We sell suitcases and travel bags and want to pack a small combination cable lock with each one, to hold the zip sliders together. Airport inspectors must be able to open it without cutting it.

1. Volume: 200,000 a year.
2. The free end of the cable must pass through slider holes of 3.5 mm.
3. The closed loop must leave 25 mm clear between its two ends, so that two sliders hang side by side, and be 25 mm deep inside.
4. At most 70 mm long, 26 mm high without the loop, and 18 mm thick, over everything that stands out.
5. At most 35 g.
6. Trying every code at two seconds a try must take at least 20 minutes.
7. The owner changes the code with nothing but a pen. This must be impossible unless the lock is set to its present code.
8. The inspector's key must open it at any setting and leave the code as it was. The key is a plain flat blade that needs a slot of 1.3 x 3.6 mm, 8.3 mm deep. One edge has three cuts, at 2.3, 4.4 and 6.5 mm from the face it enters. They leave 1.35, 0.8 and 1.35 mm from the blade's centreline.
9. The locked loop must hold a pull of 200 N.
10. At a wrong code, 100 N on whatever control opens it must not free the loop, and neither may knocks in baggage handling.
11. Opening at the right code must take no more than 12 N from one finger.
12. It must still work after 72 hours of neutral salt spray.
13. Price: at most €2.50 ex works.
14. The work goes to a maker of small locks. Its people assemble by hand at benches with simple presses, and it has no plastic welding.

The designer's answer:

**What the requests come to**

- The code: 20 minutes at two seconds a try is 600 codes.
- The loop: 200 N is 100 N on each end.
- A forced control: 100 N must run into something solid, not into the latch.
- The inspector: the key must work while the code works are blocked.

**Sharing out the length**

The dials lie along the length, between the two ends of the loop. The release takes 17.4 mm of the body, the three dials 3 x 7.7 = 23.1 mm and the key end 18 mm. With a button standing 3 mm out, that makes 61.5 mm. The body is an oval of 22 x 14 mm. The 16 mm dials stand 1 mm out of both faces and the lower edge, where a thumb can turn them.

| Choice | Taken | Alternative, and why it loses |
|---|---|---|
| Loop ends | on the long edge, 33.6 mm apart | on the end face: 25 + 2 x 3.4 = 31.8 mm, over the 26 mm of height |
| Code | three dials of ten | two dials need 25 faces each, 2.3 mm wide even on an 18 mm dial; a fourth dial costs more for codes nobody asked for |
| Key | frees the other end of the loop | drawing the latch: a wrong code blocks the latch, so the key would be blocked too |
| Code change | inner sleeves shift | shifting the dials makes each slot 1.9 mm wider and lets in more dirt |
| Shells | polycarbonate | zinc: about 3,500 mm² of wall at 1 mm weighs 24 g and the dials 6 g, which leaves 5 g for the rest |
| Body | two halves split lengthwise | a tube with end caps: dials and springs must be threaded in blind, by hand |
| Closing | four driven pins | screws give a thief something to turn |

**A hard push at the wrong code**

A finger of a stamped spring leaf holds each dial at its number (the numbers aren't in the model yet). Each dial turns a sleeve whose floor has one keyway. A spindle with three lugs runs through the sleeves. At the code the lugs pass. With any dial wrong, a lug meets a floor after 0.25 mm, and the push runs through the sleeves into a cross wall 1.7 mm thick. The last sleeve bears on about 7 mm², so 100 N gives about 15 MPa; polycarbonate yields near 60.

Knocks act on the latch itself, so its leg stands between a flag and a hook on the spindle, with 0.1 mm of play each way. At a wrong code the latch can move 0.25 + 0.1 = 0.35 mm, and I expect under 0.5 mm when the spindle also tilts in its play. The loop's head comes free only at about 1.2 mm.

**Letting the loop go**

The button moves the spindle 2 mm, less a little for the draft of its stop, and the latch 0.1 mm less, for the play at its leg. The spindle spring has 0.4 mm wire, a 2.6 mm mean diameter and nine coils: 70,000 x 0.4⁴ / (8 x 2.6³ x 9) = 1.4 N/mm. Squeezed by 2.2 mm at rest and 4.2 mm at full stroke, it gives 3 N and 6 N. Friction may bring the end of the stroke to 9 N.

An ejector then lifts the loop's end by 1.8 mm. To relock at the code, the cone on that end pushes the latch aside. The owner scrambles the dials afterwards.

**Changing the code with a pen**

A stud in the upper edge drives a 45 degree ramp against the last sleeve. Its 2.1 mm stroke shifts all three sleeves 1.9 mm and draws their 1.2 mm teeth out of the dials, while the lugs hold the keyways in line. At a wrong code the floors meet the lugs after 0.25 mm and the teeth stay in mesh. A spring beside the spindle pushes the sleeves back and lifts the stud.

**The inspector's way out**

The second end of the loop has a flat head, held in a drum on the key plug. Three sprung wafers lock the plug in its housing until the key draws them in. A quarter turn brings a hole in the drum over the head. Nothing in this path touches the dials.

**Materials and processes**

At this volume moulds and dies pay, and the price rules out milled parts. The three dials are alike, and so are the three sleeves, which saves tools.

| Pieces | Material and process | What it asks of the shape |
|---|---|---|
| Shells | PC, moulded | parting on the seam, draft, 1.1 mm ribs in 1.5 mm walls, side cores for the pin holes |
| Button | ABS, moulded, painted | hollow, even walls |
| Pusher, ejector | acetal, moulded | gate on the spigot, off the sliding rim |
| Dials | zinc, die cast, chromed | grooves and teeth along the axis |
| Sleeves, spindle, latch, plug housing | zinc, die cast, tumbled | draft, one main parting |
| Reset plunger, key plug | zinc, die cast, nickel plated | flat plunger; slides for the plug's drum and keyway |
| Ferrules | brass, turned, nickel plated, swaged | drilled socket, chamfered shoulders |
| Wafers | brass, punched | rounded corners |
| Detent leaf | spring steel 301, stamped | 1.2 mm bends in 0.2 mm strip |
| Case pins | stainless 304, headed, ridges rolled | no undercut |
| Badge | aluminium, blanked, painted | rounded corners |
| Coil springs | stainless wire, coiled | closed ends |

The cable is bought: 2.4 mm galvanised 7x19 rope in a 3.2 mm PVC jacket. The ferrules are swaged to 3.4 mm at most, to pass the sliders.

**Laying it up by hand**

1. Swage the ferrules on the cable.
2. Lay the detent leaf in the back shell.
3. Thread sleeves and dials on the spindle, add spring and button, and lower the stack in. The button's flange keeps the spring squeezed.
4. Add the reset plunger.
5. Hang the latch and the loaded key cylinder on the ferrules and lay them in.
6. Drop in the clutch and ejector springs, each squeezed with its cap.
7. Close the front shell, drive the four pins and glue in the badge.

**Check against the brief**

| Need | Verdict |
|---|---|
| 1 Volume | Not shown yet: the made parts are moulded, cast, stamped, headed, coiled or turned, which suits 200,000 a year, but cavities and bench hours are to be worked out |
| 2 Slider holes | Open: 3.4 mm as drawn, only 0.05 mm a side; limits for turning, plating and swaging must be set to stay within that |
| 3 Loop | Met: 30.2 mm between the ends, 30.4 mm deep |
| 4 Size | Met: 61.5 x 23 x 16 mm |
| 5 Mass | Met on estimate: about 31.5 g, over my own budget of 28.8 g; to be weighed |
| 6 Codes | Met: 1,000 codes, 33 minutes |
| 7 Code change | To be tested, as the tooth clearance is thin (below); a wrong code blocks the change |
| 8 Key | To be tested with real keys, as the wafers clear by only 0.15 mm; the dials play no part |
| 9 200 N | To be tested. At 100 N an end the 1.8 mm neck sees 39 MPa and the 2 mm neck 32 MPa in plain tension. The latch holds the 1.8 mm neck's head on one side only, about 1 mm off centre, which can add 170 MPa of bending; the brass's temper must be chosen to bear this and still swage. Swage grip is estimated at 800 N |
| 10 Forcing, knocks | To be tested; 15 MPa at the cross wall, latch play expected under 0.5 mm |
| 11 12 N | To be tested; 6 to 9 N expected |
| 12 Salt spray | To be tested; there are no seals, and plating, stainless springs and grease must do. Sleeves, spindle, latch and plug housing are bare zinc, and need plating if they bind |
| 13 Price | Not costed; the maker must quote before release. Served by shared parts, cast zinc and pins |
| 14 Maker | Met: parts drop into an open half, hand presses, no welding |

**Trade-offs and open points**

- In a code change the teeth part by 0.7 mm. With all play taken up one way, I expect about 0.15 mm. If casting tolerances add up to more, the sleeves' shift must grow.
- The button starts at only 3 N, so it feels light.
- The right key leaves the wafers 0.15 mm inside the housing's bore, so worn keys may jam. This stays open: the buyer must say how far the keys vary, and the wafers may have to be shortened.
- Sleeves and plunger are unhardened zinc working on each other, and will wear.
- The pins' grip falls as the PC relaxes, and needs a pull test.
- The thick pin eyes may show slight sink, and the shells' steep shut-offs will need upkeep against flash.

design.py (build123d, millimetres) builds the pieces and their assembly, and ends with product, the parts list, where each made piece names the folder of its shop programs. Its other words: bodies: what moves as one, the first standing still; joins: how the copies of a body hold; joints: a tree, each at 0 in the pose drawn; after: joints that move first; holds_by: the pair that keeps a setting, or hand, or load; stops: copies that meet at the end of a range; couples: gears, screws, belts and cables; followers: pushed along until they touch; springs: their two ends; order: each copy with the way it comes from, and how far; show: about six seconds of the product at work; stands: false if it is held, hung or bolted down; slings: cloth or cord fast to two bodies; bends: pressed aside as the other moves; carries: the load of its use; yearly: how many are made in a year; spec: the ratings, loads, sizes and flows of such a product; turn: leaves its place by turning.

FILE: design.py
"""Three-dial cable padlock for luggage, with a code reset and a key override."""
from functools import cache
from math import radians, tan

from build123d import *


# Places are measured from the button end of the body (x), the dial axis (y) and the seam (z).
DRAFT, SEAT_DRAFT, PLAY = 1, 0.6, 0.1

# Body
LENGTH, BODY_R, SPAN, END_R = 58.5, 7, 8, 1.5  # an oval section: two half rounds, SPAN apart
MID_Y, TOP_Y = SPAN / 2, SPAN + BODY_R
WALL, RIB = 1.5, 1.1
GUIDE_PITCH, MOUTH_EDGE = 2.1, 0.4  # three ribs in each shell guide a ferrule from its countersunk mouth down
GUIDE_LEAD = 0.4  # a countersink under each ferrule's guide leads its head out, also when it leans
SEAM_GAP, SEAM_DEPTH = 0.15, 0.5
SLOT_W, SLOT_TOP, SLOT_R, RIM_R = 4.8, 6.3, 0.9, 0.3
ARROW_L, ARROW_W, ARROW_DEPTH, ARROW_OFF = 3.3, 2.8, 0.4, 10.5
TAB_D = 4.6  # the back shell's round tabs, which reach over the seam
BADGE_AT, BADGE_L, BADGE_W, BADGE_FLAT, BADGE_T, BADGE_GAP, RECESS = (48, 5.1), 11, 6.5, 4.3, 0.5, 0.25, 1.1
PIN_D, PINS_X = 1.8, (6.8, 53.2)  # case pins: one in the lower edge, by the button
END_PIN_Y, END_TAB_D = -3.45, 3.9  # two more in the upper edge, and one in the key end
PIN_L, TAB_T, EYE_T = 4, 2, 2.9  # each passes a tab and bottoms in the front shell's blind eye behind it
PIN_TIGHT = 0.01
RIDGES, RIDGE_H, RIDGE_W, RIDGE_END = 3, 0.12, 0.3, 0.3
RIDGE_TAPER = 18
EYE_FROM, EYE_TO = TAB_T + PLAY, TAB_T + PLAY + EYE_T
PIN_PROFILE = [(0, -PIN_L), (PIN_D / 2 - 2 * PLAY, -PIN_L), (PIN_D / 2, RIDGE_END - PIN_L), (PIN_D / 2, -PLAY), (PIN_D / 2 - PLAY, 0), (0, 0)]
PINS = [(Plane((PINS_X[0], -BODY_R, 0), (1, 0, 0), (0, -1, 0)), TAB_D),  # the face that each is driven into, and the size of its tab
        *[(Plane((x, TOP_Y, 0), (1, 0, 0), (0, 1, 0)), TAB_D) for x in PINS_X],
        (Plane((LENGTH, END_PIN_Y, 0), (0, 1, 0), (1, 0, 0)), END_TAB_D)]

# Dials and clutch sleeves
DIAL_R, DIAL_W, DIAL_EDGE, DIGITS, DIAL_MID, PITCH = 8, 4.2, 0.3, 10, 28.1, 7.7
DIALS_X = [DIAL_MID + k * PITCH for k in (-1, 0, 1)]
GROOVE_R, GROOVE_DEPTH = 1.05, 0.3
DIAL_RIM, DIAL_WEB = 1.1, 1
SLEEVE_R, SLEEVE_BORE_R, SLEEVE_FLOOR, SLEEVE_EDGE, SLEEVE_X = 4.1, 3.4, 1.3, 0.3, 17.4
TEETH, TOOTH_R, TOOTH_W, TOOTH_L, TOOTH_POINT = 5, 5.2, 1.3, 1.2, 0.55
TOOTH_Z = DIALS_X[0] + DIAL_W / 2 - DIAL_WEB - PLAY - TOOTH_L - SLEEVE_X
STACK_END_X, THRUST_WALL = SLEEVE_X + 3 * PITCH, 1.7  # the last sleeve bears on a cross wall
PUSHER_D, PUSHER_T, PUSHER_Y, PUSHER_SEAT_X = 3.4, 1.5, -3.55, 10.3
SPIGOT_D, SPIGOT_L = 2.2, 2.4  # of pusher and ejector

# Button and spindle
BUTTON_OUT, BUTTON_R, BUTTON_EDGE = 3, 4.5, 0.8
STROKE, BUTTON_WALL, FLANGE_R, FLANGE_T = 2, 1.3, 5.3, 1
SKIRT_L, SKIRT_W, SKIRT_T = 3, 2, 1.1  # four legs slide on the walls, astride a rib, and keep the button square
FLANGE_FLAT = 0.5  # a flat on each end of the flange keeps the gate's stub clear of the wall
BUTTON_BACK = WALL + FLANGE_T
SPINDLE_R, ROD_X, SHOULDER_X, TIP_R, TIP_X, SPRING_END_X = 1.7, 12, 34.4, 0.95, 39.5, 42.5
LUG_R, LUG_W, LUG_L, LUG_EDGE, LUG_GAP, KEYWAY_W = 3.1, 1.8, 2.2, 0.3, 0.25, 2
TAIL, FLAG_T, FLAG_Y, HOOK_T = 3, 1.2, 9.2, 1.2

# Detent leaf: a plate with three hairpin fingers; each step of a finger is a bend and the flat after it
LEAF_T, LEAF_BEND_R, LEAF_Y, LEAF_L, LEAF_H, LEAF_BASE = 0.2, 1.2, 11.8, 20.2, 7.8, 6.3
FINGER_W, FINGER_GAP, FINGER_FLAT, FINGER_STEPS = 3.6, 1, 6.9, [(90, 0.3), (90, 3.5), (-50, 0.6), (75, 0.5)]
HAIRPIN_FREE = 7  # degrees that the hairpin stands wider when free

RESET_X, RESET_D, RESET_W, RESET_T, RESET_TIP_Y, RESET_STOP_Y, RESET_SHOULDER_Y = 41, 2.6, 2.8, 2.4, 3.85, 6.9, 12.3
SLEEVE_SHIFT, RESET_IDLE = 1.9, 0.2
RESET_LEDGE = 0.7
RESET_STROKE, SLEEVE_ROOM = SLEEVE_SHIFT + RESET_IDLE, SLEEVE_SHIFT + 3 * PLAY

# Cable and ferrules
LOCK_X, ANCHOR_X, FERRULE_D, FERRULE_TOP, SWAGE_AF = 13.2, 46.8, 3.4, 20.6, 3.2
ROPE_D, JACKET_D, STRANDS, LAY, BOW_Y, BOW_H = 2.4, 3.2, 6, 14, 27, 20
BARREL_D, SOCKET_D, SOCKET_L = 3.7, 2.6, 9  # before swaging: a barrel takes the bare rope
BELL_D, BELL_L, MOUTH_D, MOUTH_L = 3.9, 1.2, 3.25, 1  # and a bell on its end the jacket
SWAGE_L, WAIST_D, LIP_D = 8.5, 2, 2.6
TIP_D, CONE_L, HEAD_LAND, FERRULE_EDGE = 1.5, 1.3, 0.5, 0.3

# Latch and ejector
LATCH_Y, LATCH_T, LATCH_W, LATCH_END_X = 8.8, 1.4, 7.6, 16
LATCH_TAIL_T, LATCH_TAIL_W, LEG_Y, LEG_T = 1, 6, 6.8, 1.2
NOSE_X, NOSE_T, RAMP_L = 0.25, 0.4, 0.75  # the nose reaches round the ferrule's neck, to near its axis
LATCH_X = BUTTON_BACK + FLAG_T + PLAY  # the leg is hooked to the spindle, so a wrong code blocks the latch too
HOOK_X = LATCH_X + LEG_T + PLAY
EJECTOR_D, EJECTOR_T, EJECTOR_FLOOR_Y = 4.4, 0.8, 3
POCKET_X = (LOCK_X - EJECTOR_D / 2 - PLAY, LOCK_X + EJECTOR_D / 2 + PLAY)
LOCK_TIP_Y, LOCK_NECK_D, LOCK_NECK_L = LATCH_Y - HEAD_LAND - CONE_L, 1.8, LATCH_T + 3 * PLAY

# Key cylinder
PLUG_R, PLUG_FACE_X, DRUM_X, DRUM_L, DRUM_R, DRUM_BORE_R, DRUM_FLOOR, KEY_TURN = 3.75, 58.3, 43.7, 6.1, 4.7, 3.5, 1, 90
STOP_W, STOP_L = 4.4, 1
KEY_W, KEY_H, KEY_L = 1.3, 3.6, 8.3
HOUSING_X, HOUSING_L, HOUSING_W, HOUSING_H, HOUSING_R = 49.9, 7, 9.6, 10.9, 3
WAFERS_X, WAFER_T, WAFER_W, WAFER_R, WAFER_THROW, WAFER_EDGE = (51.8, 53.9, 56), 1, 3.2, 3.7, 0.8, 0.3
WAFER_TAB_X, WAFER_TAB_Y, WAFER_SPRING_X, WAFER_POCKET_D, WAFER_FLOOR_Y = 2.65, (1.3, 2.4), 2.2, 1.3, -1.3
DEEP_CUT, SHALLOW_CUT = 0.8, 1.35  # from the axis; the deep cut lies between the shallow ones, so that the turned plug traps the key
WAFER_OVER = KEY_H / 2 - DEEP_CUT
ANCHOR_HEAD_Y, ANCHOR_HEAD_L, ANCHOR_NECK_D, ANCHOR_NECK_L = 7, 1.4, 2, 2.1
POST_R = ANCHOR_HEAD_Y - ANCHOR_HEAD_L - MID_Y - PLAY

# Coil springs: wire, outside diameter, active coils, free length, fitted length
SPINDLE_SPRING = (0.4, 3, 9, 10.3, SPRING_END_X - SHOULDER_X)
CLUTCH_SPRING = (0.4, 3.4, 5, 7.2, SLEEVE_X - PUSHER_T - PUSHER_SEAT_X)
EJECTOR_SPRING = (0.45, 4, 3, 5.5, LOCK_TIP_Y - EJECTOR_T - EJECTOR_FLOOR_Y)
WAFER_SPRING = (0.12, 1.1, 8, 3.8, WAFER_TAB_Y[0] + WAFER_THROW - WAFER_FLOOR_Y)

ON_BASE = (Align.CENTER, Align.CENTER, Align.MIN)
TO_X, TO_MINUS_X, TO_Y = (0, 90, 0), (0, -90, 0), (-90, 0, 0)


def lean(height, angle=SEAT_DRAFT):
    return height * tan(radians(angle))


def taper(sketch, amount, angle=SEAT_DRAFT, mode=Mode.ADD):
    """Extrudes the sketch with draft: it narrows as it goes, or widens if the angle is negative."""
    plane = sketch.workplanes[0]
    neutral = Plane(plane.origin, z_dir=plane.z_dir * amount)
    prisms = extrude(amount=amount, mode=Mode.PRIVATE).solids()
    add([p.draft(p.faces().sort_by(Axis(neutral.origin, neutral.z_dir))[1:-1], neutral, angle) for p in prisms], mode=mode)


def block(x0, x1, y0, y1, tip=0, root=BODY_R):
    """A drafted rib or channel that has its size at z = tip and grows toward z = root."""
    with BuildPart() as part:
        with BuildSketch(Plane.XY.offset(tip)) as plan, Locations((x0, y0)):
            Rectangle(x1 - x0, y1 - y0, align=Align.MIN)
        taper(plan, root - tip, -SEAT_DRAFT)
    return part.part


def rod_x(r, x0, x1, y=0):
    return Solid.make_cylinder(r, x1 - x0, Plane((x0, y, 0), z_dir=(1, 0, 0), x_dir=(0, 1, 0)))


def rod_y(r, y0, y1, x):
    return Solid.make_cylinder(r, y1 - y0, Plane((x, y0, 0), z_dir=(0, 1, 0), x_dir=(1, 0, 0)))


def turned(*profile):
    """A body of revolution about z from (radius, z) corners."""
    with BuildPart() as part:
        with BuildSketch(Plane.XZ):
            Polygon(*profile, align=None)
        revolve(axis=Axis.Z)
    return part.part


def half_barrel(r, x0, x1):
    """The front half of the body's oval section, with drafted ends."""
    with BuildPart() as part:
        with BuildSketch(Plane.YZ.offset(x0)), Locations((MID_Y, 0)):
            SlotCenterToCenter(SPAN, 2 * r)
        extrude(amount=x1 - x0)
        split(bisect_by=Plane.XY)
        draft(part.faces().filter_by(Axis.X), Plane.XY, DRAFT)
    return part.part


def badge_outline(grow=0):
    with BuildSketch() as outline:
        tip, flat, top = BADGE_L / 2, BADGE_FLAT / 2, BADGE_W / 2
        Polygon((tip, 0), (flat, top), (-flat, top), (-tip, 0), (-flat, -top), (flat, -top), align=None)
        fillet(outline.vertices(), BADGE_T)
        if grow:
            offset(amount=grow)
    return outline.sketch


@cache
def outside():
    """The outer form of one shell, with its three dial slots."""
    with BuildPart() as part:
        add(half_barrel(BODY_R, 0, LENGTH))
        ends = part.faces().sort_by(Axis.X)
        fillet([e for end in (ends[0], ends[-1]) for e in end.edges() if e.center().Z > PLAY], END_R)
        with BuildSketch() as slots, Locations([(x, SLOT_TOP) for x in DIALS_X]):
            RectangleRounded(SLOT_W, 2 * DIAL_R, SLOT_R, align=(Align.CENTER, Align.MAX))
        taper(slots, DIAL_R, -SEAT_DRAFT, Mode.SUBTRACT)
        fillet(part.edges(Select.NEW).filter_by_position(Axis.Z, PLAY, DIAL_R), RIM_R)
    return part.part


@cache
def front_outside():
    with BuildPart() as part:
        add(outside())
        with BuildSketch(Plane.XY.offset(BODY_R - RECESS)) as recess, Locations(BADGE_AT):
            add(badge_outline(BADGE_GAP))
        taper(recess, WALL, -5 * DRAFT, Mode.SUBTRACT)
        fillet(part.edges(Select.NEW).filter_by_position(Axis.Z, BODY_R - RECESS / 2, DIAL_R), RIM_R)
    return part.part


def arrows():
    """The two index arrows, sunk across the seam."""
    with BuildPart() as part:
        with BuildSketch(Plane.XZ.offset(BODY_R - ARROW_DEPTH)):
            for way in (-1, 1):
                tip = DIAL_MID + way * ARROW_OFF
                Polygon((tip, 0), (tip + way * ARROW_L, -way * ARROW_W / 2), (tip + way * ARROW_L, way * ARROW_W / 2), align=None)
        extrude(amount=WALL)
    return part.part


def pin_rod(face, d, start, end):
    """A rod on a case pin's axis, between two depths under its face."""
    return Solid.make_cylinder(d / 2, end - start, face.offset(-end))


def pin_holes(depth):
    return [pin_rod(face, PIN_D - PIN_TIGHT, -TOP_Y, depth) for face, _ in PINS]


def top_hole(d, x, y):
    """A running bore for that diameter, from its countersunk mouth in the upper edge down to y."""
    r = d / 2 + PLAY
    return Location((x, TOP_Y), TO_Y) * turned((0, y - TOP_Y), (r, y - TOP_Y), (r, -MOUTH_EDGE), (r + 2 * MOUTH_EDGE, MOUTH_EDGE), (0, MOUTH_EDGE))


def lead_in(d, x, y):
    """A countersink in the lower end of that diameter's running bore, at y, with a short relief under it."""
    r = d / 2 + PLAY + GUIDE_LEAD
    return Location((x, y), TO_Y) * turned((0, -GUIDE_LEAD), (r + PLAY, -GUIDE_LEAD), (r + PLAY, -PLAY), (0, r))


def shell(body, root_depth, pad=None):
    """What both shells share: wall, ribs and half-round seats, all on the +z side of the seam."""
    low, high, web_top = -BODY_R, TOP_Y, SLOT_TOP - SLOT_R - PLAY
    left, right = DIAL_MID - LEAF_L / 2 - PLAY, DIAL_MID + LEAF_L / 2 + PLAY
    latch_top, housing_end, housing_low = LATCH_Y + LATCH_T + PLAY, HOUSING_X + HOUSING_L, MID_Y - HOUSING_H / 2
    drum_stop_x, drum_seat_x, drum_top = DRUM_X - 2 * PLAY, ANCHOR_X + FERRULE_D / 2 + 2 * PLAY, MID_Y + DRUM_R + 2 * PLAY
    guides, cradle_x = GUIDE_PITCH + RIB / 2, HOUSING_X + STOP_L + PLAY
    ribs = [
        (PINS_X[0] - TAB_D / 2, PUSHER_SEAT_X, low, low + root_depth),  # roots of the four tabs or eyes
        (PINS_X[0] - TAB_D / 2, PINS_X[0] + TAB_D / 2, high - root_depth, high),
        (PINS_X[1] - TAB_D / 2, LENGTH, high - root_depth, high),
        (LENGTH - root_depth, LENGTH, low, housing_low + RIB / 2),
        (BUTTON_BACK + STROKE + 2 * PLAY, POCKET_X[0] - PLAY, MID_Y - RIB / 2, MID_Y + RIB / 2, TAIL / 2 + PLAY),  # guides flag and button
        (PUSHER_SEAT_X - RIB, PUSHER_SEAT_X, low, MID_Y),  # clutch spring seat, spindle guide
        (SLEEVE_X - SLEEVE_ROOM - RIB, POCKET_X[1] + RIB, low, PUSHER_Y + PUSHER_D / 3),  # pusher guide
        (POCKET_X[0] - RIB, POCKET_X[1] + RIB, EJECTOR_FLOOR_Y - RIB, EJECTOR_FLOOR_Y),  # ejector spring seat
        *[(x, x + RIB, EJECTOR_FLOOR_Y - RIB, latch_top) for x in (POCKET_X[0] - RIB, POCKET_X[1])],  # ejector pocket, latch guide and stop
        (LOCK_X - RIB / 2, LOCK_X + RIB / 2, EJECTOR_FLOOR_Y - PLAY, LATCH_Y - PLAY, EJECTOR_D / 2 + PLAY),  # ejector guide
        (LOCK_X - guides, left, latch_top, latch_top + RIB),  # takes the latch's pull
        (ANCHOR_X - guides - GUIDE_LEAD, ANCHOR_X + guides, drum_top, drum_top + RIB),  # takes the drum's pull
        *[(x + k * GUIDE_PITCH - RIB / 2, x + k * GUIDE_PITCH + RIB / 2, y, high)
          for x, y in ((LOCK_X, latch_top), (ANCHOR_X, drum_top)) for k in (-1, 0, 1)],  # ferrule guides
        (POCKET_X[1], right + RIB, low, web_top),  # sleeve bearings between the slots
        (left - RIB, left, latch_top, high), (right, right + RIB, 0, high),  # ends of the leaf's seat
        *[(x + (PITCH - RIB) / 2, x + (PITCH + RIB) / 2, 0, LEAF_Y - LEAF_T - PLAY) for x in DIALS_X[:2]],  # in front of the leaf
        *[(x - RIB / 2, x + RIB / 2, LEAF_Y + PLAY / 2, high) for x in DIALS_X],  # behind it
        (STACK_END_X, STACK_END_X + THRUST_WALL, low, RESET_STOP_Y),  # takes the button's push at a wrong code
        (STACK_END_X, drum_stop_x, -SPINDLE_SPRING[1] / 2 - RIB, RESET_STOP_Y),  # spindle spring seat, plunger stop, plug stop
        (right, ANCHOR_X - GUIDE_PITCH, RESET_SHOULDER_Y, high),  # round the plunger's stud
        (drum_seat_x, HOUSING_X - 1.5 * PLAY, low, high),  # drum bearing
        (cradle_x, cradle_x + RIB, low, drum_top), (PINS_X[1] + TAB_D / 2 + 2 * PLAY, LENGTH, housing_low, high),  # housing cradle
    ]
    channels = [
        (PUSHER_SEAT_X - 2 * RIB, ROD_X, -TAIL / 2 - PLAY, TAIL / 2 + PLAY, TAIL / 2),
        (POCKET_X[0] - RIB - 2 * PLAY, LOCK_X, LATCH_Y - PLAY, latch_top + PLAY / 2, LATCH_TAIL_W / 2),
        (LOCK_X, left + RIB, LATCH_Y - PLAY, latch_top, LATCH_W / 2),
        (right - 1, RESET_X + RESET_W / 2 + PLAY, 0, RESET_STOP_Y + RIB, RESET_T / 2),
        (HOUSING_X + STOP_L / 2, housing_end + 1.5 * PLAY, housing_low - PLAY, housing_low + HOUSING_H + PLAY, HOUSING_W / 2),
    ]
    with BuildPart() as room:
        add(half_barrel(BODY_R - WALL, WALL - PLAY, LENGTH - WALL + PLAY))
        add([block(*rib) for rib in ribs], mode=Mode.SUBTRACT)
        if pad:
            add(pad, mode=Mode.SUBTRACT)
    with BuildPart() as part:
        add(body)
        add(room.part, mode=Mode.SUBTRACT)
        for *plan, depth in channels:
            add(block(*plan, depth + PLAY, 0), mode=Mode.SUBTRACT)
        add([rod_x(SLEEVE_R + PLAY, SLEEVE_X - SLEEVE_ROOM, STACK_END_X - 3 * PLAY),
             rod_x(PUSHER_D / 2 + PLAY, PUSHER_SEAT_X, DIALS_X[0], PUSHER_Y),
             rod_x(SPINDLE_SPRING[1] / 2 + PLAY, STACK_END_X - 1, SPRING_END_X),
             rod_x(DRUM_R + PLAY, drum_seat_x - PLAY, HOUSING_X, MID_Y),
             rod_x(PLUG_R + 1.5 * PLAY, housing_end, LENGTH + 1, MID_Y),
             top_hole(RESET_D, RESET_X, RESET_SHOULDER_Y - 1),
             top_hole(FERRULE_D, LOCK_X, LATCH_Y + LATCH_T / 2),
             lead_in(FERRULE_D, LOCK_X, latch_top + PLAY / 2),
             top_hole(FERRULE_D, ANCHOR_X, MID_Y),
             lead_in(FERRULE_D, ANCHOR_X, drum_top)], mode=Mode.SUBTRACT)
        with BuildSketch(Plane.YZ.offset(-1)), Locations((MID_Y, 0)):
            SlotCenterToCenter(SPAN, 2 * (BUTTON_R + 1.5 * PLAY))
        extrude(amount=BUTTON_BACK + 1, mode=Mode.SUBTRACT)
        add(arrows(), mode=Mode.SUBTRACT)
    return part.part


def make_back_shell():
    with BuildPart() as tabs:
        add([pin_rod(face, d, -1, TAB_T) for face, d in PINS])
        add(outside(), mode=Mode.INTERSECT)
    half = mirror(shell(outside(), TAB_T), Plane.XY)
    with BuildPart() as part:
        add([half, tabs.part])
        add(pin_holes(EYE_FROM), mode=Mode.SUBTRACT)
    return part.part


def make_front_shell():
    with BuildPart() as pad:  # keeps a wall under the badge
        with BuildSketch(Plane.XY.offset(BODY_R - RECESS - 1)), Locations(BADGE_AT):
            add(badge_outline(RIB))
        extrude(amount=WALL)
    half = shell(front_outside(), EYE_TO, pad.part)
    with BuildPart() as part:
        add(half)
        # The seam shows as a fine gap
        with BuildSketch(), Locations((LENGTH / 2, MID_Y)):
            Rectangle(2 * LENGTH, 2 * TOP_Y)
            RectangleRounded(LENGTH - 2 * SEAM_DEPTH, SPAN + 2 * (BODY_R - SEAM_DEPTH), END_R - SEAM_DEPTH, mode=Mode.SUBTRACT)
        extrude(amount=SEAM_GAP, mode=Mode.SUBTRACT)
        add([pin_rod(face, d, EYE_FROM, EYE_TO) for face, d in PINS])
        add([pin_rod(face, d + 2 * SEAM_GAP, -1, EYE_FROM) for face, d in PINS], mode=Mode.SUBTRACT)
        add(pin_holes(PIN_L), mode=Mode.SUBTRACT)
    return part.part


def make_case_pin():
    """A headless drive pin with a chamfered lead; its origin lies on its flush end."""
    with BuildPart() as part:
        with BuildSketch(Plane.XY.offset(-RIDGE_END)), PolarLocations(PIN_D / 2 + RIDGE_H - RIDGE_W / 2, RIDGES):
            RegularPolygon(RIDGE_W / 2, 4)
        extrude(amount=3 * RIDGE_END - PIN_L)
        extrude(part.faces().group_by(Axis.Z)[0], RIDGE_END, taper=RIDGE_TAPER)
        add(turned(*PIN_PROFILE))
    return part.part


def make_badge():
    with BuildPart() as part:
        with BuildSketch():
            add(badge_outline())
        extrude(amount=BADGE_T)
    return part.part

def make_dial():
    """Ten faces parted by grooves, which are the dial's ticks and take the detent; the numbers are left off."""
    rim, bore, hub = DIAL_R - DIAL_RIM, SLEEVE_R + PLAY, DIAL_WEB + PLAY + TOOTH_L
    with BuildPart() as part:
        add(turned((bore, 0), (DIAL_R - DIAL_EDGE, 0), (DIAL_R, DIAL_EDGE), (DIAL_R, DIAL_W - DIAL_EDGE), (DIAL_R - DIAL_EDGE, DIAL_W),
                   (rim, DIAL_W), (rim - lean(DIAL_W - DIAL_WEB, 2 * DRAFT), DIAL_WEB), (TOOTH_R, DIAL_WEB), (TOOTH_R, hub), (bore, hub)))
        with BuildSketch(), PolarLocations(DIAL_R - GROOVE_DEPTH + GROOVE_R, DIGITS):
            Circle(GROOVE_R)
        extrude(amount=DIAL_W, mode=Mode.SUBTRACT)
        # Ten spaces for the sleeve's teeth
        with BuildSketch(Plane.XY.offset(DIAL_WEB)), PolarLocations(TOOTH_R + PLAY, DIGITS):
            Rectangle(TOOTH_R - SLEEVE_BORE_R, TOOTH_W + 2 * PLAY, align=(Align.MAX, Align.CENTER))
        extrude(amount=DIAL_W, mode=Mode.SUBTRACT)
    return part.part


def make_clutch_sleeve():
    """A cup with a keyway in its floor; its teeth are pointed, to find the dial's spaces after a reset."""
    hole, rim = SPINDLE_R + PLAY, SLEEVE_R - lean(PITCH - TOOTH_Z)
    half, tip = TOOTH_W / 2, TOOTH_Z + TOOTH_L
    with BuildPart() as tooth:
        with BuildSketch(Plane.YZ.offset(TOOTH_R)):
            Polygon((-half, TOOTH_Z), (half, TOOTH_Z), (half, tip - TOOTH_POINT), (half - TOOTH_POINT, tip),
                    (TOOTH_POINT - half, tip), (-half, tip - TOOTH_POINT), align=None)
        extrude(amount=SLEEVE_R - TOOTH_R - 3 * PLAY)
    with BuildPart() as part:
        add(turned((hole, 0), (SLEEVE_R - lean(TOOTH_Z), 0), (SLEEVE_R, TOOTH_Z), (rim, PITCH - SLEEVE_EDGE), (rim - SLEEVE_EDGE, PITCH),
                   (SLEEVE_BORE_R, PITCH), (SLEEVE_BORE_R - lean(PITCH - SLEEVE_FLOOR), SLEEVE_FLOOR), (hole, SLEEVE_FLOOR)))
        with PolarLocations(0, TEETH):
            add(tooth.part)
        with BuildSketch():
            Circle(SLEEVE_BORE_R - lean(PITCH - SLEEVE_FLOOR))
            Rectangle(2 * SLEEVE_R, KEYWAY_W, align=(Align.MAX, Align.CENTER), mode=Mode.INTERSECT)
        extrude(amount=SLEEVE_FLOOR, mode=Mode.SUBTRACT)
    return part.part


def make_spindle():
    """Its origin lies on the dial axis, at the button end of the body; the latch's leg stands between its flag and its hook."""
    half, flag, hook_end = TAIL / 2, BUTTON_BACK + FLAG_T, HOOK_X + HOOK_T
    notch_y, hook_y = LEG_Y - 2 * PLAY, LATCH_Y - 2 * PLAY
    with BuildPart() as lug:
        with BuildSketch(Plane.YZ):
            Circle(LUG_R)
            Rectangle(LUG_W, 2 * LUG_R, align=(Align.CENTER, Align.MIN), mode=Mode.INTERSECT)
        extrude(amount=-LUG_L)
        chamfer(lug.edges().filter_by(Axis.Z).group_by(Axis.X)[-1], LUG_EDGE)
    with BuildPart() as part:
        with BuildSketch():
            Polygon((BUTTON_BACK, -half), (ROD_X + 1, -half), (ROD_X + 1, half), (hook_end, half), (hook_end, hook_y), (HOOK_X, hook_y),
                    (HOOK_X, notch_y), (flag, notch_y), (flag, FLAG_Y), (BUTTON_BACK, FLAG_Y), align=None)
        extrude(amount=half, both=True, taper=DRAFT)
        add([rod_x(SPINDLE_R, ROD_X, SHOULDER_X), rod_x(TIP_R, SHOULDER_X, TIP_X)])
        chamfer(part.edges().sort_by(Axis.X)[-1], 0.3)
        with Locations([(SLEEVE_X - LUG_GAP + k * PITCH, 0) for k in range(len(DIALS_X))]):
            add(lug.part)
    return part.part


def make_button():
    """Its origin lies on the inside of the end wall; its web bears on the whole height of the spindle's flag."""
    height = WALL + BUTTON_OUT
    with BuildPart() as part:
        with BuildSketch() as cap:
            SlotCenterToCenter(SPAN, 2 * BUTTON_R, rotation=90)
        taper(cap, -height, DRAFT)
        fillet(part.edges().group_by(Axis.Z)[0], BUTTON_EDGE)
        with BuildSketch():
            SlotCenterToCenter(SPAN, 2 * FLANGE_R, rotation=90)
            Rectangle(2 * BODY_R, SPAN + 2 * (FLANGE_R - FLANGE_FLAT), mode=Mode.INTERSECT)
        extrude(amount=FLANGE_T)
        with BuildSketch(Plane.XY.offset(FLANGE_T)) as hollow:
            SlotCenterToCenter(SPAN, 2 * (BUTTON_R - BUTTON_WALL), rotation=90)
            Rectangle(RIB, 2 * TOP_Y, mode=Mode.SUBTRACT)
        taper(hollow, BUTTON_WALL - height - FLANGE_T, DRAFT, Mode.SUBTRACT)
        fillet(part.edges(Select.LAST).group_by(Axis.Z)[0], BUTTON_WALL / 3)
        with BuildSketch(Plane.XY.offset(FLANGE_T)) as skirt, GridLocations(2 * FLANGE_R - SKIRT_T, SKIRT_W + RIB + 3 * PLAY, 2, 2):
            Rectangle(SKIRT_T, SKIRT_W)
        taper(skirt, SKIRT_L)
    return part.part


def make_latch():
    """Its origin lies on the ferrule's axis, on the face that holds the ferrule's head; its nose has an entry ramp and a notch for the neck."""
    tail, shoulder, end = LATCH_X - LOCK_X, POCKET_X[0] - LOCK_X, LATCH_END_X - LOCK_X
    r = FERRULE_D / 2 + 2 * PLAY
    with BuildPart() as part:
        with BuildSketch(), Locations((tail, 0)):
            Rectangle(-tail, LATCH_TAIL_W, align=(Align.MIN, Align.CENTER))
        extrude(amount=LATCH_TAIL_T)
        with BuildSketch(), Locations((shoulder, 0)):
            RectangleRounded(end - shoulder, LATCH_W, 0.4, align=(Align.MIN, Align.CENTER))
        extrude(amount=LATCH_T)
        with BuildSketch():
            with Locations((-STROKE, 0)):
                Circle(r)
                Rectangle(STROKE + NOSE_X, 2 * r, align=(Align.MIN, Align.CENTER))
            Circle(LOCK_NECK_D / 2 + PLAY / 2)
        extrude(amount=LATCH_T, mode=Mode.SUBTRACT)
        with BuildSketch(Plane.XZ):
            Polygon((NOSE_X, NOSE_T), (NOSE_X + RAMP_L, LATCH_T), (NOSE_X, LATCH_T), align=None)
        extrude(amount=r, both=True, mode=Mode.SUBTRACT)
        with BuildSketch() as leg, Locations((tail, 0)):
            Rectangle(LEG_T, LATCH_TAIL_W, align=(Align.MIN, Align.CENTER))
        taper(leg, LEG_Y - LATCH_Y, DRAFT)
    return part.part


def spring_cap(d, thickness):
    """A disc on a spigot that stands in a coil spring; its origin lies on the face that pushes."""
    with BuildPart() as part:
        with BuildSketch():
            Circle(d / 2)
        extrude(amount=-thickness)
        with BuildSketch(Plane.XY.offset(-thickness)) as spigot:
            Circle(SPIGOT_D / 2)
        taper(spigot, -SPIGOT_L, 2 * DRAFT)
    return part.part


def make_ejector():
    return spring_cap(EJECTOR_D, EJECTOR_T)


def make_clutch_pusher():
    return spring_cap(PUSHER_D, PUSHER_T)


def make_reset_plunger():
    """Its 45 degree ramp meets the last sleeve's rim; its origin lies on the dial axis, at the button end of the body."""
    ramp = STACK_END_X + SLEEVE_R - lean(PITCH - TOOTH_Z) - SLEEVE_EDGE + RESET_IDLE  # x + y along the ramp
    left, right, nose = RESET_X - RESET_W / 2, RESET_X + RESET_W / 2, STACK_END_X - SLEEVE_SHIFT - PLAY
    stop_y = RESET_STOP_Y + RESET_STROKE
    with BuildPart() as part:
        with BuildSketch():
            Polygon((ramp - RESET_TIP_Y, RESET_TIP_Y), (right, RESET_TIP_Y), (right, stop_y), (right + RESET_LEDGE, stop_y), (right + RESET_LEDGE, RESET_SHOULDER_Y),
                    (left, RESET_SHOULDER_Y), (left, RESET_STOP_Y + 1), (nose, RESET_STOP_Y), (nose, ramp - nose), align=None)
        extrude(amount=RESET_T / 2, both=True, taper=DRAFT)
        add(rod_y(RESET_D / 2, RESET_SHOULDER_Y - PLAY, TOP_Y - 2 * PLAY, RESET_X))
        chamfer(part.edges().sort_by(Axis.Y)[-1], PLAY)
    return part.part


def leaf_outline(finger_length):
    """The leaf in the flat: a plate with three fingers, and two lands that reach the front shell's wall."""
    with BuildSketch() as outline:
        Rectangle(LEAF_L, LEAF_BASE, align=(Align.CENTER, Align.MIN))
        with GridLocations(PITCH, 0, 3, 1):
            Rectangle(FINGER_W, finger_length, align=(Align.CENTER, Align.MIN))
        with GridLocations(PITCH, 0, 2, 1):
            Rectangle(PITCH - FINGER_W - 2 * FINGER_GAP, LEAF_H, align=(Align.CENTER, Align.MIN))
        fillet([v for v in outline.vertices() if abs(v.Y - finger_length) > PLAY], 0.25)
    return outline.sketch


def make_detent_leaf():
    """Drawn as it sits, with each nose on the edges of a groove of its dial."""
    with BuildPart() as finger:
        with BuildLine(Plane.YZ) as path:
            place, way = (FINGER_FLAT, LEAF_T / 2), (1, 0)
            for angle, flat in FINGER_STEPS:
                bend = JernArc(place, way, LEAF_BEND_R + LEAF_T / 2, angle)
                place, way = bend @ 1 + (bend % 1) * flat, bend % 1
                Line(bend @ 1, place)
        with BuildSketch(Plane.XZ.offset(-FINGER_FLAT)):
            Rectangle(FINGER_W, LEAF_T, align=(Align.CENTER, Align.MIN))
        sweep(path=path.line)
    with BuildPart() as part:
        extrude(leaf_outline(FINGER_FLAT), LEAF_T)
        with GridLocations(PITCH, 0, 3, 1):
            add(finger.part)
    return part.part


def ferrule(head, neck_d, neck_l, head_y, swaged):
    """Head (corners up to z = 0), neck, shank and barrel; the barrel is swaged six-sided on the bare rope and the jacket's end."""
    r, top, socket = FERRULE_D / 2, FERRULE_TOP - head_y, SOCKET_D / 2
    floor, swage, point = top - SOCKET_L, top - SWAGE_L, tan(radians(31))
    barrel, bell, bore, mouth = (d / 2 for d in ((FERRULE_D, FERRULE_D, WAIST_D, LIP_D) if swaged else (BARREL_D, BELL_D, SOCKET_D, MOUTH_D)))
    with BuildPart() as part:
        add(turned(*head, (r, 0), (neck_d / 2, 0), (neck_d / 2, neck_l), (r - FERRULE_EDGE, neck_l), (r, neck_l + FERRULE_EDGE),
                   (r, floor), (barrel, swage), (barrel, top - BELL_L - FERRULE_EDGE), (bell, top - BELL_L), (bell, top),
                   (mouth, top), (mouth, top - MOUTH_L), (bore, top - MOUTH_L - (mouth - bore) * point),
                   (bore, swage), (socket, floor), (0, floor - socket * point)))
        if swaged:
            with BuildSketch(Plane.XY.offset(swage)):
                Circle(FERRULE_D)
                RegularPolygon(SWAGE_AF / 2, 6, major_radius=False, rotation=30, mode=Mode.SUBTRACT)
            extrude(amount=SWAGE_L, mode=Mode.SUBTRACT)
    return part.part


def make_locking_ferrule(swaged=True):
    head = [(0, -HEAD_LAND - CONE_L), (TIP_D / 2, -HEAD_LAND - CONE_L), (FERRULE_D / 2, -HEAD_LAND)]
    return ferrule(head, LOCK_NECK_D, LOCK_NECK_L, LATCH_Y, swaged)


def make_anchored_ferrule(swaged=True):
    head = [(0, -ANCHOR_HEAD_L), (FERRULE_D / 2 - FERRULE_EDGE, -ANCHOR_HEAD_L), (FERRULE_D / 2, FERRULE_EDGE - ANCHOR_HEAD_L)]
    return ferrule(head, ANCHOR_NECK_D, ANCHOR_NECK_L, ANCHOR_HEAD_Y, swaged)


def loop_path():
    half = (ANCHOR_X - LOCK_X) / 2
    with BuildLine() as path:
        Line((half, FERRULE_TOP), (half, BOW_Y))
        EllipticalCenterArc((0, BOW_Y), half, BOW_H, start_angle=0, arc_size=180)
        Line((-half, BOW_Y), (-half, FERRULE_TOP))
    return path.wire()


def make_wire_rope():
    """Six strands in a right-hand lay; the bare ends are pressed round in the ferrules."""
    path, turn = loop_path(), 360 / STRANDS
    bare_end = turned((0, -SOCKET_L), (ROPE_D / 2, -SOCKET_L), (WAIST_D / 2, -SWAGE_L), (WAIST_D / 2, 0), (0, 0))
    with BuildSketch() as section:
        with BuildLine():
            for k in range(STRANDS):
                ThreePointArc(*[Vector(ROPE_D * r, 0).rotate(Axis.Z, turn * (k + step)) for r, step in ((0.38, -0.5), (0.5, 0), (0.38, 0.5))])
        make_face()
    steps = round(path.length / LAY * STRANDS * 3)
    with BuildPart() as part:
        loft([Plane(path @ (k / steps), x_dir=(0, 0, 1), z_dir=path % (k / steps)) * Rot(0, 0, k * turn / 3) * section.face() for k in range(steps + 1)])
        add([Location(path @ end, TO_Y) * bare_end for end in (0, 1)])
    return part.part


def make_cable_jacket():
    """Its ends are drawn as the swage squeezes them in the ferrules' mouths."""
    path = loop_path()
    held_end = turned((WAIST_D / 2, -MOUTH_L), (LIP_D / 2, -MOUTH_L), (LIP_D / 2, 0), (WAIST_D / 2, 0))
    with BuildPart() as part:
        with BuildSketch(Plane(path @ 0, z_dir=path % 0)):
            Circle(JACKET_D / 2)
            Circle(ROPE_D / 2, mode=Mode.SUBTRACT)
        sweep(path=path)
        add([Location(path @ end, TO_Y) * held_end for end in (0, 1)])
    return part.part


def drum_hollow():
    with BuildPart() as part:
        with BuildSketch() as mouth:
            Circle(DRUM_BORE_R + lean(DRUM_L - DRUM_FLOOR, DRAFT))
        taper(mouth, DRUM_L - DRUM_FLOOR, DRAFT)
    return part.part


def drum_gate():
    """The hole at the end of the drum's slot, through which the ferrule's head leaves."""
    with BuildPart() as part:
        with BuildSketch(Plane.YZ.offset(-DRUM_BORE_R / 2)) as gate, Locations((0, ANCHOR_X - DRUM_X)):
            Circle(FERRULE_D / 2 + 2 * PLAY)
        taper(gate, -3 * DRUM_R, -SEAT_DRAFT)
    return part.part


def keyway():
    with BuildPart() as part:
        with BuildSketch(Plane.XY.offset(PLUG_FACE_X - DRUM_X - KEY_L)) as floor:
            Rectangle(KEY_W, KEY_H)
        taper(floor, KEY_L, -SEAT_DRAFT)
    return part.part


def spring_pockets():
    with BuildPart() as part:
        with BuildSketch(Plane.XZ.offset(-WAFER_FLOOR_Y)) as floors, Locations([(WAFER_SPRING_X + WAFER_POCKET_D / 2, x - DRUM_X) for x in WAFERS_X]):
            RectangleRounded(2 * WAFER_POCKET_D - WAFER_T, WAFER_POCKET_D, 0.4, align=(Align.MAX, Align.CENTER))
        taper(floors, -2 * PLUG_R, -SEAT_DRAFT)
    return part.part


def make_key_plug():
    """A wafer plug that ends in a drum; a quarter slot in the drum holds the anchored ferrule by its neck."""
    length, neck = PLUG_FACE_X - DRUM_X, ANCHOR_NECK_D / 2 + PLAY
    with BuildPart() as part:
        Cylinder(PLUG_R, length, align=ON_BASE)
        chamfer(part.edges().sort_by(Axis.Z)[-1], 0.3)
        Cylinder(DRUM_R, DRUM_L, align=ON_BASE)
        with BuildSketch(Plane.XY.offset(DRUM_L)):
            Circle(DRUM_R)
            Rectangle(2 * DRUM_R + 1, STOP_W, mode=Mode.INTERSECT)
        extrude(amount=STOP_L)
        add([drum_hollow(), drum_gate(), keyway(), spring_pockets()], mode=Mode.SUBTRACT)
        with BuildSketch(Plane.XZ.offset(-1)) as slot, Locations((FERRULE_D / 2 + 3 * PLAY, ANCHOR_X - DRUM_X)):
            SlotOverall(2 * DRUM_R, 2 * neck, align=(Align.MAX, Align.CENTER))
        taper(slot, -DRUM_R, -SEAT_DRAFT, Mode.SUBTRACT)
        with BuildSketch(Plane.XY.offset(DRUM_L - DRUM_FLOOR)) as post:
            Circle(POST_R)
        taper(post, DRUM_FLOOR - DRUM_L + POST_R / 2, DRAFT)
        for way in (-1, 1):
            with BuildSketch(Plane.XZ) as slots, Locations([(0, x - DRUM_X) for x in WAFERS_X]):
                Rectangle(WAFER_W + 2 * PLAY, WAFER_T + 1.5 * PLAY)
            taper(slots, way * DRUM_R, -SEAT_DRAFT, Mode.SUBTRACT)
    return part.part


def make_plug_housing():
    """Its origin lies at its middle; the grooves take the wafers, and two notches the plug's stop lugs."""
    with BuildPart() as part:
        for way in (-1, 1):
            with BuildSketch() as section:
                RectangleRounded(HOUSING_W, HOUSING_H, HOUSING_R)
                Circle(PLUG_R + PLAY, mode=Mode.SUBTRACT)
                with Locations((0, (WAFER_THROW - WAFER_OVER) / 2)):
                    Rectangle(WAFER_W + 3 * PLAY, 2 * WAFER_R + WAFER_THROW + WAFER_OVER, mode=Mode.SUBTRACT)
                Rectangle(WAFER_TAB_X + 2 * PLAY, WAFER_TAB_Y[1] + WAFER_THROW + 2 * PLAY, align=Align.MIN, mode=Mode.SUBTRACT)
            taper(section, way * HOUSING_L / 2, DRAFT)
        with PolarLocations(0, 2), Locations((-STOP_W / 2, STOP_W / 2, -HOUSING_L / 2)):
            Box(HOUSING_H, HOUSING_H, STOP_L + PLAY, align=(Align.MIN, Align.MAX, Align.MIN), mode=Mode.SUBTRACT)
    return part.part


def wafer_outline(cut):
    """Centred on the plug, as the right key holds it; the key's cut bears on the window's lower edge."""
    with BuildSketch() as outline:
        Circle(WAFER_R)
        Rectangle(WAFER_W, 2 * PLUG_R, mode=Mode.INTERSECT)
        with Locations((0, WAFER_TAB_Y[0])):
            Rectangle(WAFER_TAB_X, WAFER_TAB_Y[1] - WAFER_TAB_Y[0], align=Align.MIN)
        with Locations((0, -cut)):
            Rectangle(KEY_W + 2 * PLAY, cut + KEY_H / 2 + WAFER_OVER, align=(Align.CENTER, Align.MIN), mode=Mode.SUBTRACT)
        fillet(outline.vertices(), WAFER_EDGE)
    return outline.sketch


def make_shallow_wafer(cut=SHALLOW_CUT):
    with BuildPart() as part:
        extrude(wafer_outline(cut), WAFER_T)
    return part.part


def make_deep_wafer():
    return make_shallow_wafer(DEEP_CUT)


def coil(wire, outer, coils, free, fitted):
    with BuildPart() as part:
        Cylinder(outer / 2, fitted, align=ON_BASE)
        Hole(outer / 2 - wire)
    return part.part


def make_spindle_spring():
    return coil(*SPINDLE_SPRING)


def make_clutch_spring():
    return coil(*CLUTCH_SPRING)


def make_ejector_spring():
    return coil(*EJECTOR_SPRING)


def make_wafer_spring():
    return coil(*WAFER_SPRING)


def at(x=0, y=0, z=0):
    return [x, y, z + DIAL_R]

if __name__ == "__main__":
    dial, sleeve, pin, wafer, wafer_spring = make_dial(), make_clutch_sleeve(), make_case_pin(), make_shallow_wafer(), make_wafer_spring()
    wafers = [Location(at(x - WAFER_T / 2, MID_Y + WAFER_THROW), TO_X) for x in WAFERS_X]
    assembly = Compound(children=[
        Location(at()) * make_back_shell(),  # Back shell-1
        Location(at()) * make_front_shell(),  # Front shell-1
        *[Location(at()) * face.location * pin for face, _ in PINS],  # Case pin
        Location(at(*BADGE_AT, BODY_R - RECESS)) * make_badge(),  # Badge-1
        *[Location(at(x + DIAL_W / 2), TO_MINUS_X) * dial for x in DIALS_X],  # Dial
        *[Location(at(SLEEVE_X + k * PITCH), TO_X) * sleeve for k in range(3)],  # Clutch sleeve
        Location(at()) * make_spindle(),  # Spindle-1
        Location(at(SHOULDER_X), TO_X) * make_spindle_spring(),  # Spindle spring-1
        Location(at(SLEEVE_X, PUSHER_Y), TO_X) * make_clutch_pusher(),  # Clutch pusher-1
        Location(at(PUSHER_SEAT_X, PUSHER_Y), TO_X) * make_clutch_spring(),  # Clutch spring-1
        Location(at(DIAL_MID, LEAF_Y, -LEAF_H / 2), (90, 0, 0)) * make_detent_leaf(),  # Detent leaf-1
        Location(at(WALL, MID_Y), TO_X) * make_button(),  # Button-1
        Location(at(LOCK_X, LATCH_Y), TO_Y) * make_latch(),  # Latch-1
        Location(at(LOCK_X, LOCK_TIP_Y), TO_Y) * make_ejector(),  # Ejector-1
        Location(at(LOCK_X, EJECTOR_FLOOR_Y), TO_Y) * make_ejector_spring(),  # Ejector spring-1
        Location(at()) * make_reset_plunger(),  # Reset plunger-1
        Location(at(LOCK_X, LATCH_Y), TO_Y) * make_locking_ferrule(),  # Locking ferrule-1
        Location(at(ANCHOR_X, ANCHOR_HEAD_Y), TO_Y) * make_anchored_ferrule(),  # Anchored ferrule-1
        Location(at((LOCK_X + ANCHOR_X) / 2)) * make_wire_rope(),  # Wire rope-1
        Location(at((LOCK_X + ANCHOR_X) / 2)) * make_cable_jacket(),  # Cable jacket-1
        Location(at(DRUM_X, MID_Y), TO_X) * make_key_plug(),  # Key plug-1
        Location(at(HOUSING_X + HOUSING_L / 2, MID_Y), TO_X) * make_plug_housing(),  # Plug housing-1
        wafers[1] * make_deep_wafer(),  # Deep wafer-1
        *[place * wafer for place in wafers[::2]],  # Shallow wafer
        *[Location(at(x, MID_Y + WAFER_FLOOR_Y, -WAFER_SPRING_X), TO_Y) * wafer_spring for x in WAFERS_X],  # Wafer spring
    ])

X, Y, Z, BACK, DOWN = [1, 0, 0], [0, 1, 0], [0, 0, 1], [-1, 0, 0], [0, -1, 0]
CABLE = {"bought": "galvanised wire rope 7x19, 2.4 mm, in a clear PVC jacket 3.2 mm"}
WAFERS = ["Shallow wafer-1", "Deep wafer-1", "Shallow wafer-2"]
LOOP, FERRULES = ["Wire rope-1", "Cable jacket-1"], ["Locking ferrule-1", "Anchored ferrule-1"]
THREE, PULL_OUT = (1, 2, 3), 12
KEY_IN = {f"wafer {k}": -WAFER_THROW for k in THREE}


def made(name, material, finish, **more):
    return {name: {"folder": name.lower().replace(" ", "_"), "material": material, "finish": finish, **more}}


def slide(name, place, axis, low, high, on="frame", **more):
    return {"name": name, "type": "slide", "on": on, "moves": name, "at": place, "axis": axis, "range": [low, high], **more}


def put(copy, way=Z, travel=20):
    return {"put": [copy], "from": way, "travel": travel}


product = {
    "name": "Three-dial cable padlock",
    "yearly": 200000,
    "pieces": {
        **made("Back shell", "PC", "black plastic"),
        **made("Front shell", "PC", "black plastic"),
        **made("Case pin", "stainless steel 304", "stainless steel"),
        **made("Badge", "aluminium 1050-H14", "#d8203a paint"),
        **made("Dial", "zinc", "chrome"),
        **made("Clutch sleeve", "zinc", "zinc"),
        **made("Clutch pusher", "acetal (POM)", "white plastic"),
        **made("Spindle", "zinc", "zinc"),
        **made("Detent leaf", "stainless spring steel 301", "stainless steel", flexible=True),
        **made("Button", "ABS", "#d4d6d8 paint"),
        **made("Latch", "zinc", "zinc"),
        **made("Ejector", "acetal (POM)", "white plastic"),
        **made("Reset plunger", "zinc", "nickel"),
        **made("Locking ferrule", "brass C260", "nickel", set=True),
        **made("Anchored ferrule", "brass C260", "nickel", set=True),
        **made("Key plug", "zinc", "nickel"),
        **made("Plug housing", "zinc", "zinc"),
        **made("Shallow wafer", "brass C260", "brass"),
        **made("Deep wafer", "brass C260", "brass"),
        **made("Spindle spring", "stainless steel 304", "stainless steel"),
        **made("Clutch spring", "stainless steel 304", "stainless steel"),
        **made("Ejector spring", "stainless steel 304", "stainless steel"),
        **made("Wafer spring", "stainless steel 304", "stainless steel"),
        "Wire rope": {**CABLE, "material": "steel cord", "finish": "zinc steel", "grams": 1.9},
        "Cable jacket": {**CABLE, "material": "PVC cord sheath", "finish": "clear", "grams": 0.3},
    },
    "bodies": {
        "frame": ["Back shell-1", "Front shell-1"],
        "button": ["Button-1"], "spindle": ["Spindle-1"], "latch": ["Latch-1"], "ejector": ["Ejector-1"],
        "reset": ["Reset plunger-1"], "pusher": ["Clutch pusher-1"], "key": ["Key plug-1"],
        "cable end": ["Locking ferrule-1", *LOOP], "anchor": ["Anchored ferrule-1"],
        **{f"dial {k}": [f"Dial-{k}"] for k in THREE},
        **{f"sleeve {k}": [f"Clutch sleeve-{k}"] for k in THREE},
        **{f"wafer {k}": [WAFERS[k - 1]] for k in THREE},
    },
    "joins": [
        *[[f"Case pin-{k + 1}", half, "press"] for k in range(len(PINS)) for half in ("Back shell-1", "Front shell-1")],
        ["Badge-1", "Front shell-1", "glue"],
        *[[copy, end, "crimp"] for copy in LOOP for end in FERRULES],
    ],
    "joints": [
        *[{"name": f"dial {k}", "type": "hinge", "on": "frame", "moves": f"dial {k}", "at": at(DIALS_X[k - 1]), "axis": X,
           "holds_by": ["Detent leaf-1", f"Dial-{k}"]} for k in THREE],
        # Button, latch and reset run their whole way only with the dials at the code, as drawn; else the lugs stop the spindle or the sleeves at LUG_GAP
        slide("button", at(WALL, MID_Y), X, 0, STROKE),
        slide("spindle", at(SLEEVE_X), X, 0, STROKE),
        slide("latch", at(LOCK_X, LATCH_Y), X, 0, STROKE),
        # At the code it also snaps home without the button, pushing latch and spindle aside; once out, it goes wherever the cable bends
        slide("cable end", at(LOCK_X, TOP_Y), Y, 0, PULL_OUT, comes_out=True, after={"button": STROKE}, holds_by=["Latch-1", "Locking ferrule-1"]),
        slide("ejector", at(LOCK_X, LOCK_TIP_Y), Y, 0, LATCH_Y - LOCK_TIP_Y),
        slide("reset", at(RESET_X, RESET_SHOULDER_Y), DOWN, 0, RESET_STROKE),
        slide("pusher", at(SLEEVE_X, PUSHER_Y), X, -SLEEVE_ROOM, 0),
        # With the plunger down the teeth are out of mesh, and the dial turns alone to a new number
        *[slide(f"sleeve {k}", at(DIALS_X[k - 1]), X, -SLEEVE_ROOM, 0, on=f"dial {k}") for k in THREE],
        # The inspector's key, which is not sold with the lock, moves the wafers and turns the plug
        {"name": "key", "type": "hinge", "on": "frame", "moves": "key", "at": at(HOUSING_X, MID_Y), "axis": BACK, "range": [0, KEY_TURN],
         "after": KEY_IN, "holds_by": [WAFERS[0], "Plug housing-1"]},
        *[slide(f"wafer {k}", at(WAFERS_X[k - 1], MID_Y), Y, -WAFER_THROW - WAFER_OVER, 0, on="key") for k in THREE],
        # It also swivels all round in its bore
        slide("anchor", at(ANCHOR_X, TOP_Y), Y, -PLAY, PULL_OUT, comes_out=True, after={**KEY_IN, "key": KEY_TURN}, holds_by=["Key plug-1", "Anchored ferrule-1"]),
    ],
    "stops": [
        {"joint": "button", "at": 0, "between": ["Button-1", "Back shell-1"]},
        {"joint": "button", "at": STROKE, "between": ["Button-1", "Front shell-1"]},
        {"joint": "latch", "at": 0, "between": ["Latch-1", "Back shell-1"]},
        *[{"joint": "reset", "at": end, "between": ["Reset plunger-1", "Back shell-1"]} for end in (0, RESET_STROKE)],
        {"joint": "sleeve 3", "at": 0, "between": ["Clutch sleeve-3", "Back shell-1"]},
        *[{"joint": "key", "at": angle, "between": ["Key plug-1", "Plug housing-1"]} for angle in (0, KEY_TURN)],
        {"joint": "anchor", "at": -PLAY, "between": ["Anchored ferrule-1", "Key plug-1"]},
    ],
    "couples": [{"follows": "latch", "drive": "spindle", "ratio": 1, "between": ["Latch-1", "Spindle-1"]}],  # its leg between flag and hook
    "followers": [
        {"joint": "spindle", "between": ["Spindle-1", "Button-1"], "toward": -1},
        {"joint": "ejector", "between": ["Ejector-1", "Locking ferrule-1"], "toward": 1},
        {"joint": "sleeve 3", "between": ["Clutch sleeve-3", "Reset plunger-1"], "toward": 1},
        *[{"joint": f"sleeve {k}", "between": [f"Clutch sleeve-{k}", f"Clutch sleeve-{k + 1}"], "toward": 1} for k in (2, 1)],
        {"joint": "pusher", "between": ["Clutch pusher-1", "Clutch sleeve-1"], "toward": 1},
    ],
    "bends": [["Detent leaf-1", f"Dial-{k}"] for k in THREE],
    "slings": [[copy, "cable end", "anchor"] for copy in LOOP],  # the cable bows springily and does not fold
    "springs": [
        {"copy": "Spindle spring-1", "from": ["spindle", at(SHOULDER_X)], "to": ["frame", at(SPRING_END_X)]},
        {"copy": "Clutch spring-1", "from": ["frame", at(PUSHER_SEAT_X, PUSHER_Y)], "to": ["pusher", at(SLEEVE_X - PUSHER_T, PUSHER_Y)]},
        {"copy": "Ejector spring-1", "from": ["frame", at(LOCK_X, EJECTOR_FLOOR_Y)], "to": ["ejector", at(LOCK_X, LOCK_TIP_Y - EJECTOR_T)]},
        *[{"copy": f"Wafer spring-{k}", "from": ["key", at(x, MID_Y + WAFER_FLOOR_Y, -WAFER_SPRING_X)],
           "to": [f"wafer {k}", at(x, MID_Y + WAFER_FLOOR_Y + WAFER_SPRING[4], -WAFER_SPRING_X)]} for k, x in zip(THREE, WAFERS_X)],
    ],
    "order": [  # sleeves, spindle, plunger and latch are greased as they go in
        {"put": ["Back shell-1"]},
        put("Detent leaf-1"),
        {"group": "stack", "steps": [
            {"put": ["Clutch sleeve-1"]},
            *[put(copy, X) for copy in ("Dial-1", "Clutch sleeve-2", "Dial-2", "Clutch sleeve-3", "Dial-3")],
            put("Spindle-1", BACK, 30), put("Spindle spring-1", X), put("Button-1", BACK)]},
        put("@stack"),  # spring first, against its seat; the button's flange then keeps it squeezed
        put("Reset plunger-1"),
        {"group": "cylinder", "steps": [
            {"put": ["Key plug-1"]},
            {"put": [f"Wafer spring-{k}" for k in THREE], "from": Y, "travel": 10},
            {"put": WAFERS, "from": Y, "travel": 10},
            put("Plug housing-1", X)]},
        {"group": "loop", "steps": [
            {"put": LOOP},
            {"put": FERRULES, "from": DOWN, "travel": 10},
            {"put": ["Latch-1"], "path": [[STROKE, 0, 0], [0, -10, 0]]},
            # With the key in, only the plug turns to take the ferrule's head
            {"put": ["@cylinder"], "turn": {"at": at(ANCHOR_X, MID_Y), "axis": BACK, "angle": KEY_TURN}, "from": DOWN, "travel": 15}]},
        put("@loop"),
        # These two springs go in last, squeezed with their caps, between faces that are already there
        {"group": "clutch", "steps": [{"put": ["Clutch spring-1"]}, put("Clutch pusher-1", X)]},
        put("@clutch"),
        {"group": "lifter", "steps": [{"put": ["Ejector spring-1"]}, put("Ejector-1", Y)]},
        put("@lifter"),
        put("Front shell-1"),
        put("Case pin-1", DOWN, 8),
        {"put": ["Case pin-2", "Case pin-3"], "from": Y, "travel": 8},
        put("Case pin-4", X, 8),
        put("Badge-1"),
    ],
    "show": [
        {"move": {"dial 1": 108, "dial 2": -144, "dial 3": 180}, "seconds": 1},
        *[{"move": {f"dial {k}": 0}, "seconds": 0.6} for k in THREE],
        {"move": {"button": STROKE}, "seconds": 0.5},
        {"move": {"cable end": PULL_OUT}, "seconds": 1.2},
        {"move": {"cable end": 0}, "seconds": 1.2},
        {"move": {"button": 0}, "seconds": 0.4},
    ],
    "stands": False,  # it hangs by its loop
    "carries": [{"on": FERRULES, "newtons": 200, "way": Y}],
    "spec": {
        "size": [LENGTH + BUTTON_OUT, None, None], "grams": 28.8,
        "work": [{"drive": "button", "by": "finger", "out": "latch", "travel": STROKE},
                 {"drive": "reset", "by": "finger", "out": "sleeve 3", "travel": SLEEVE_SHIFT}],  # pressed with a pen
        "loads": [{"joint": "button", "newtons": 100}, {"joint": "reset", "newtons": 30}, {"joint": "key", "newton_metres": 0.5},
                  *[{"on": end, "newtons": 100, "way": Y} for end in FERRULES]],
    },
}
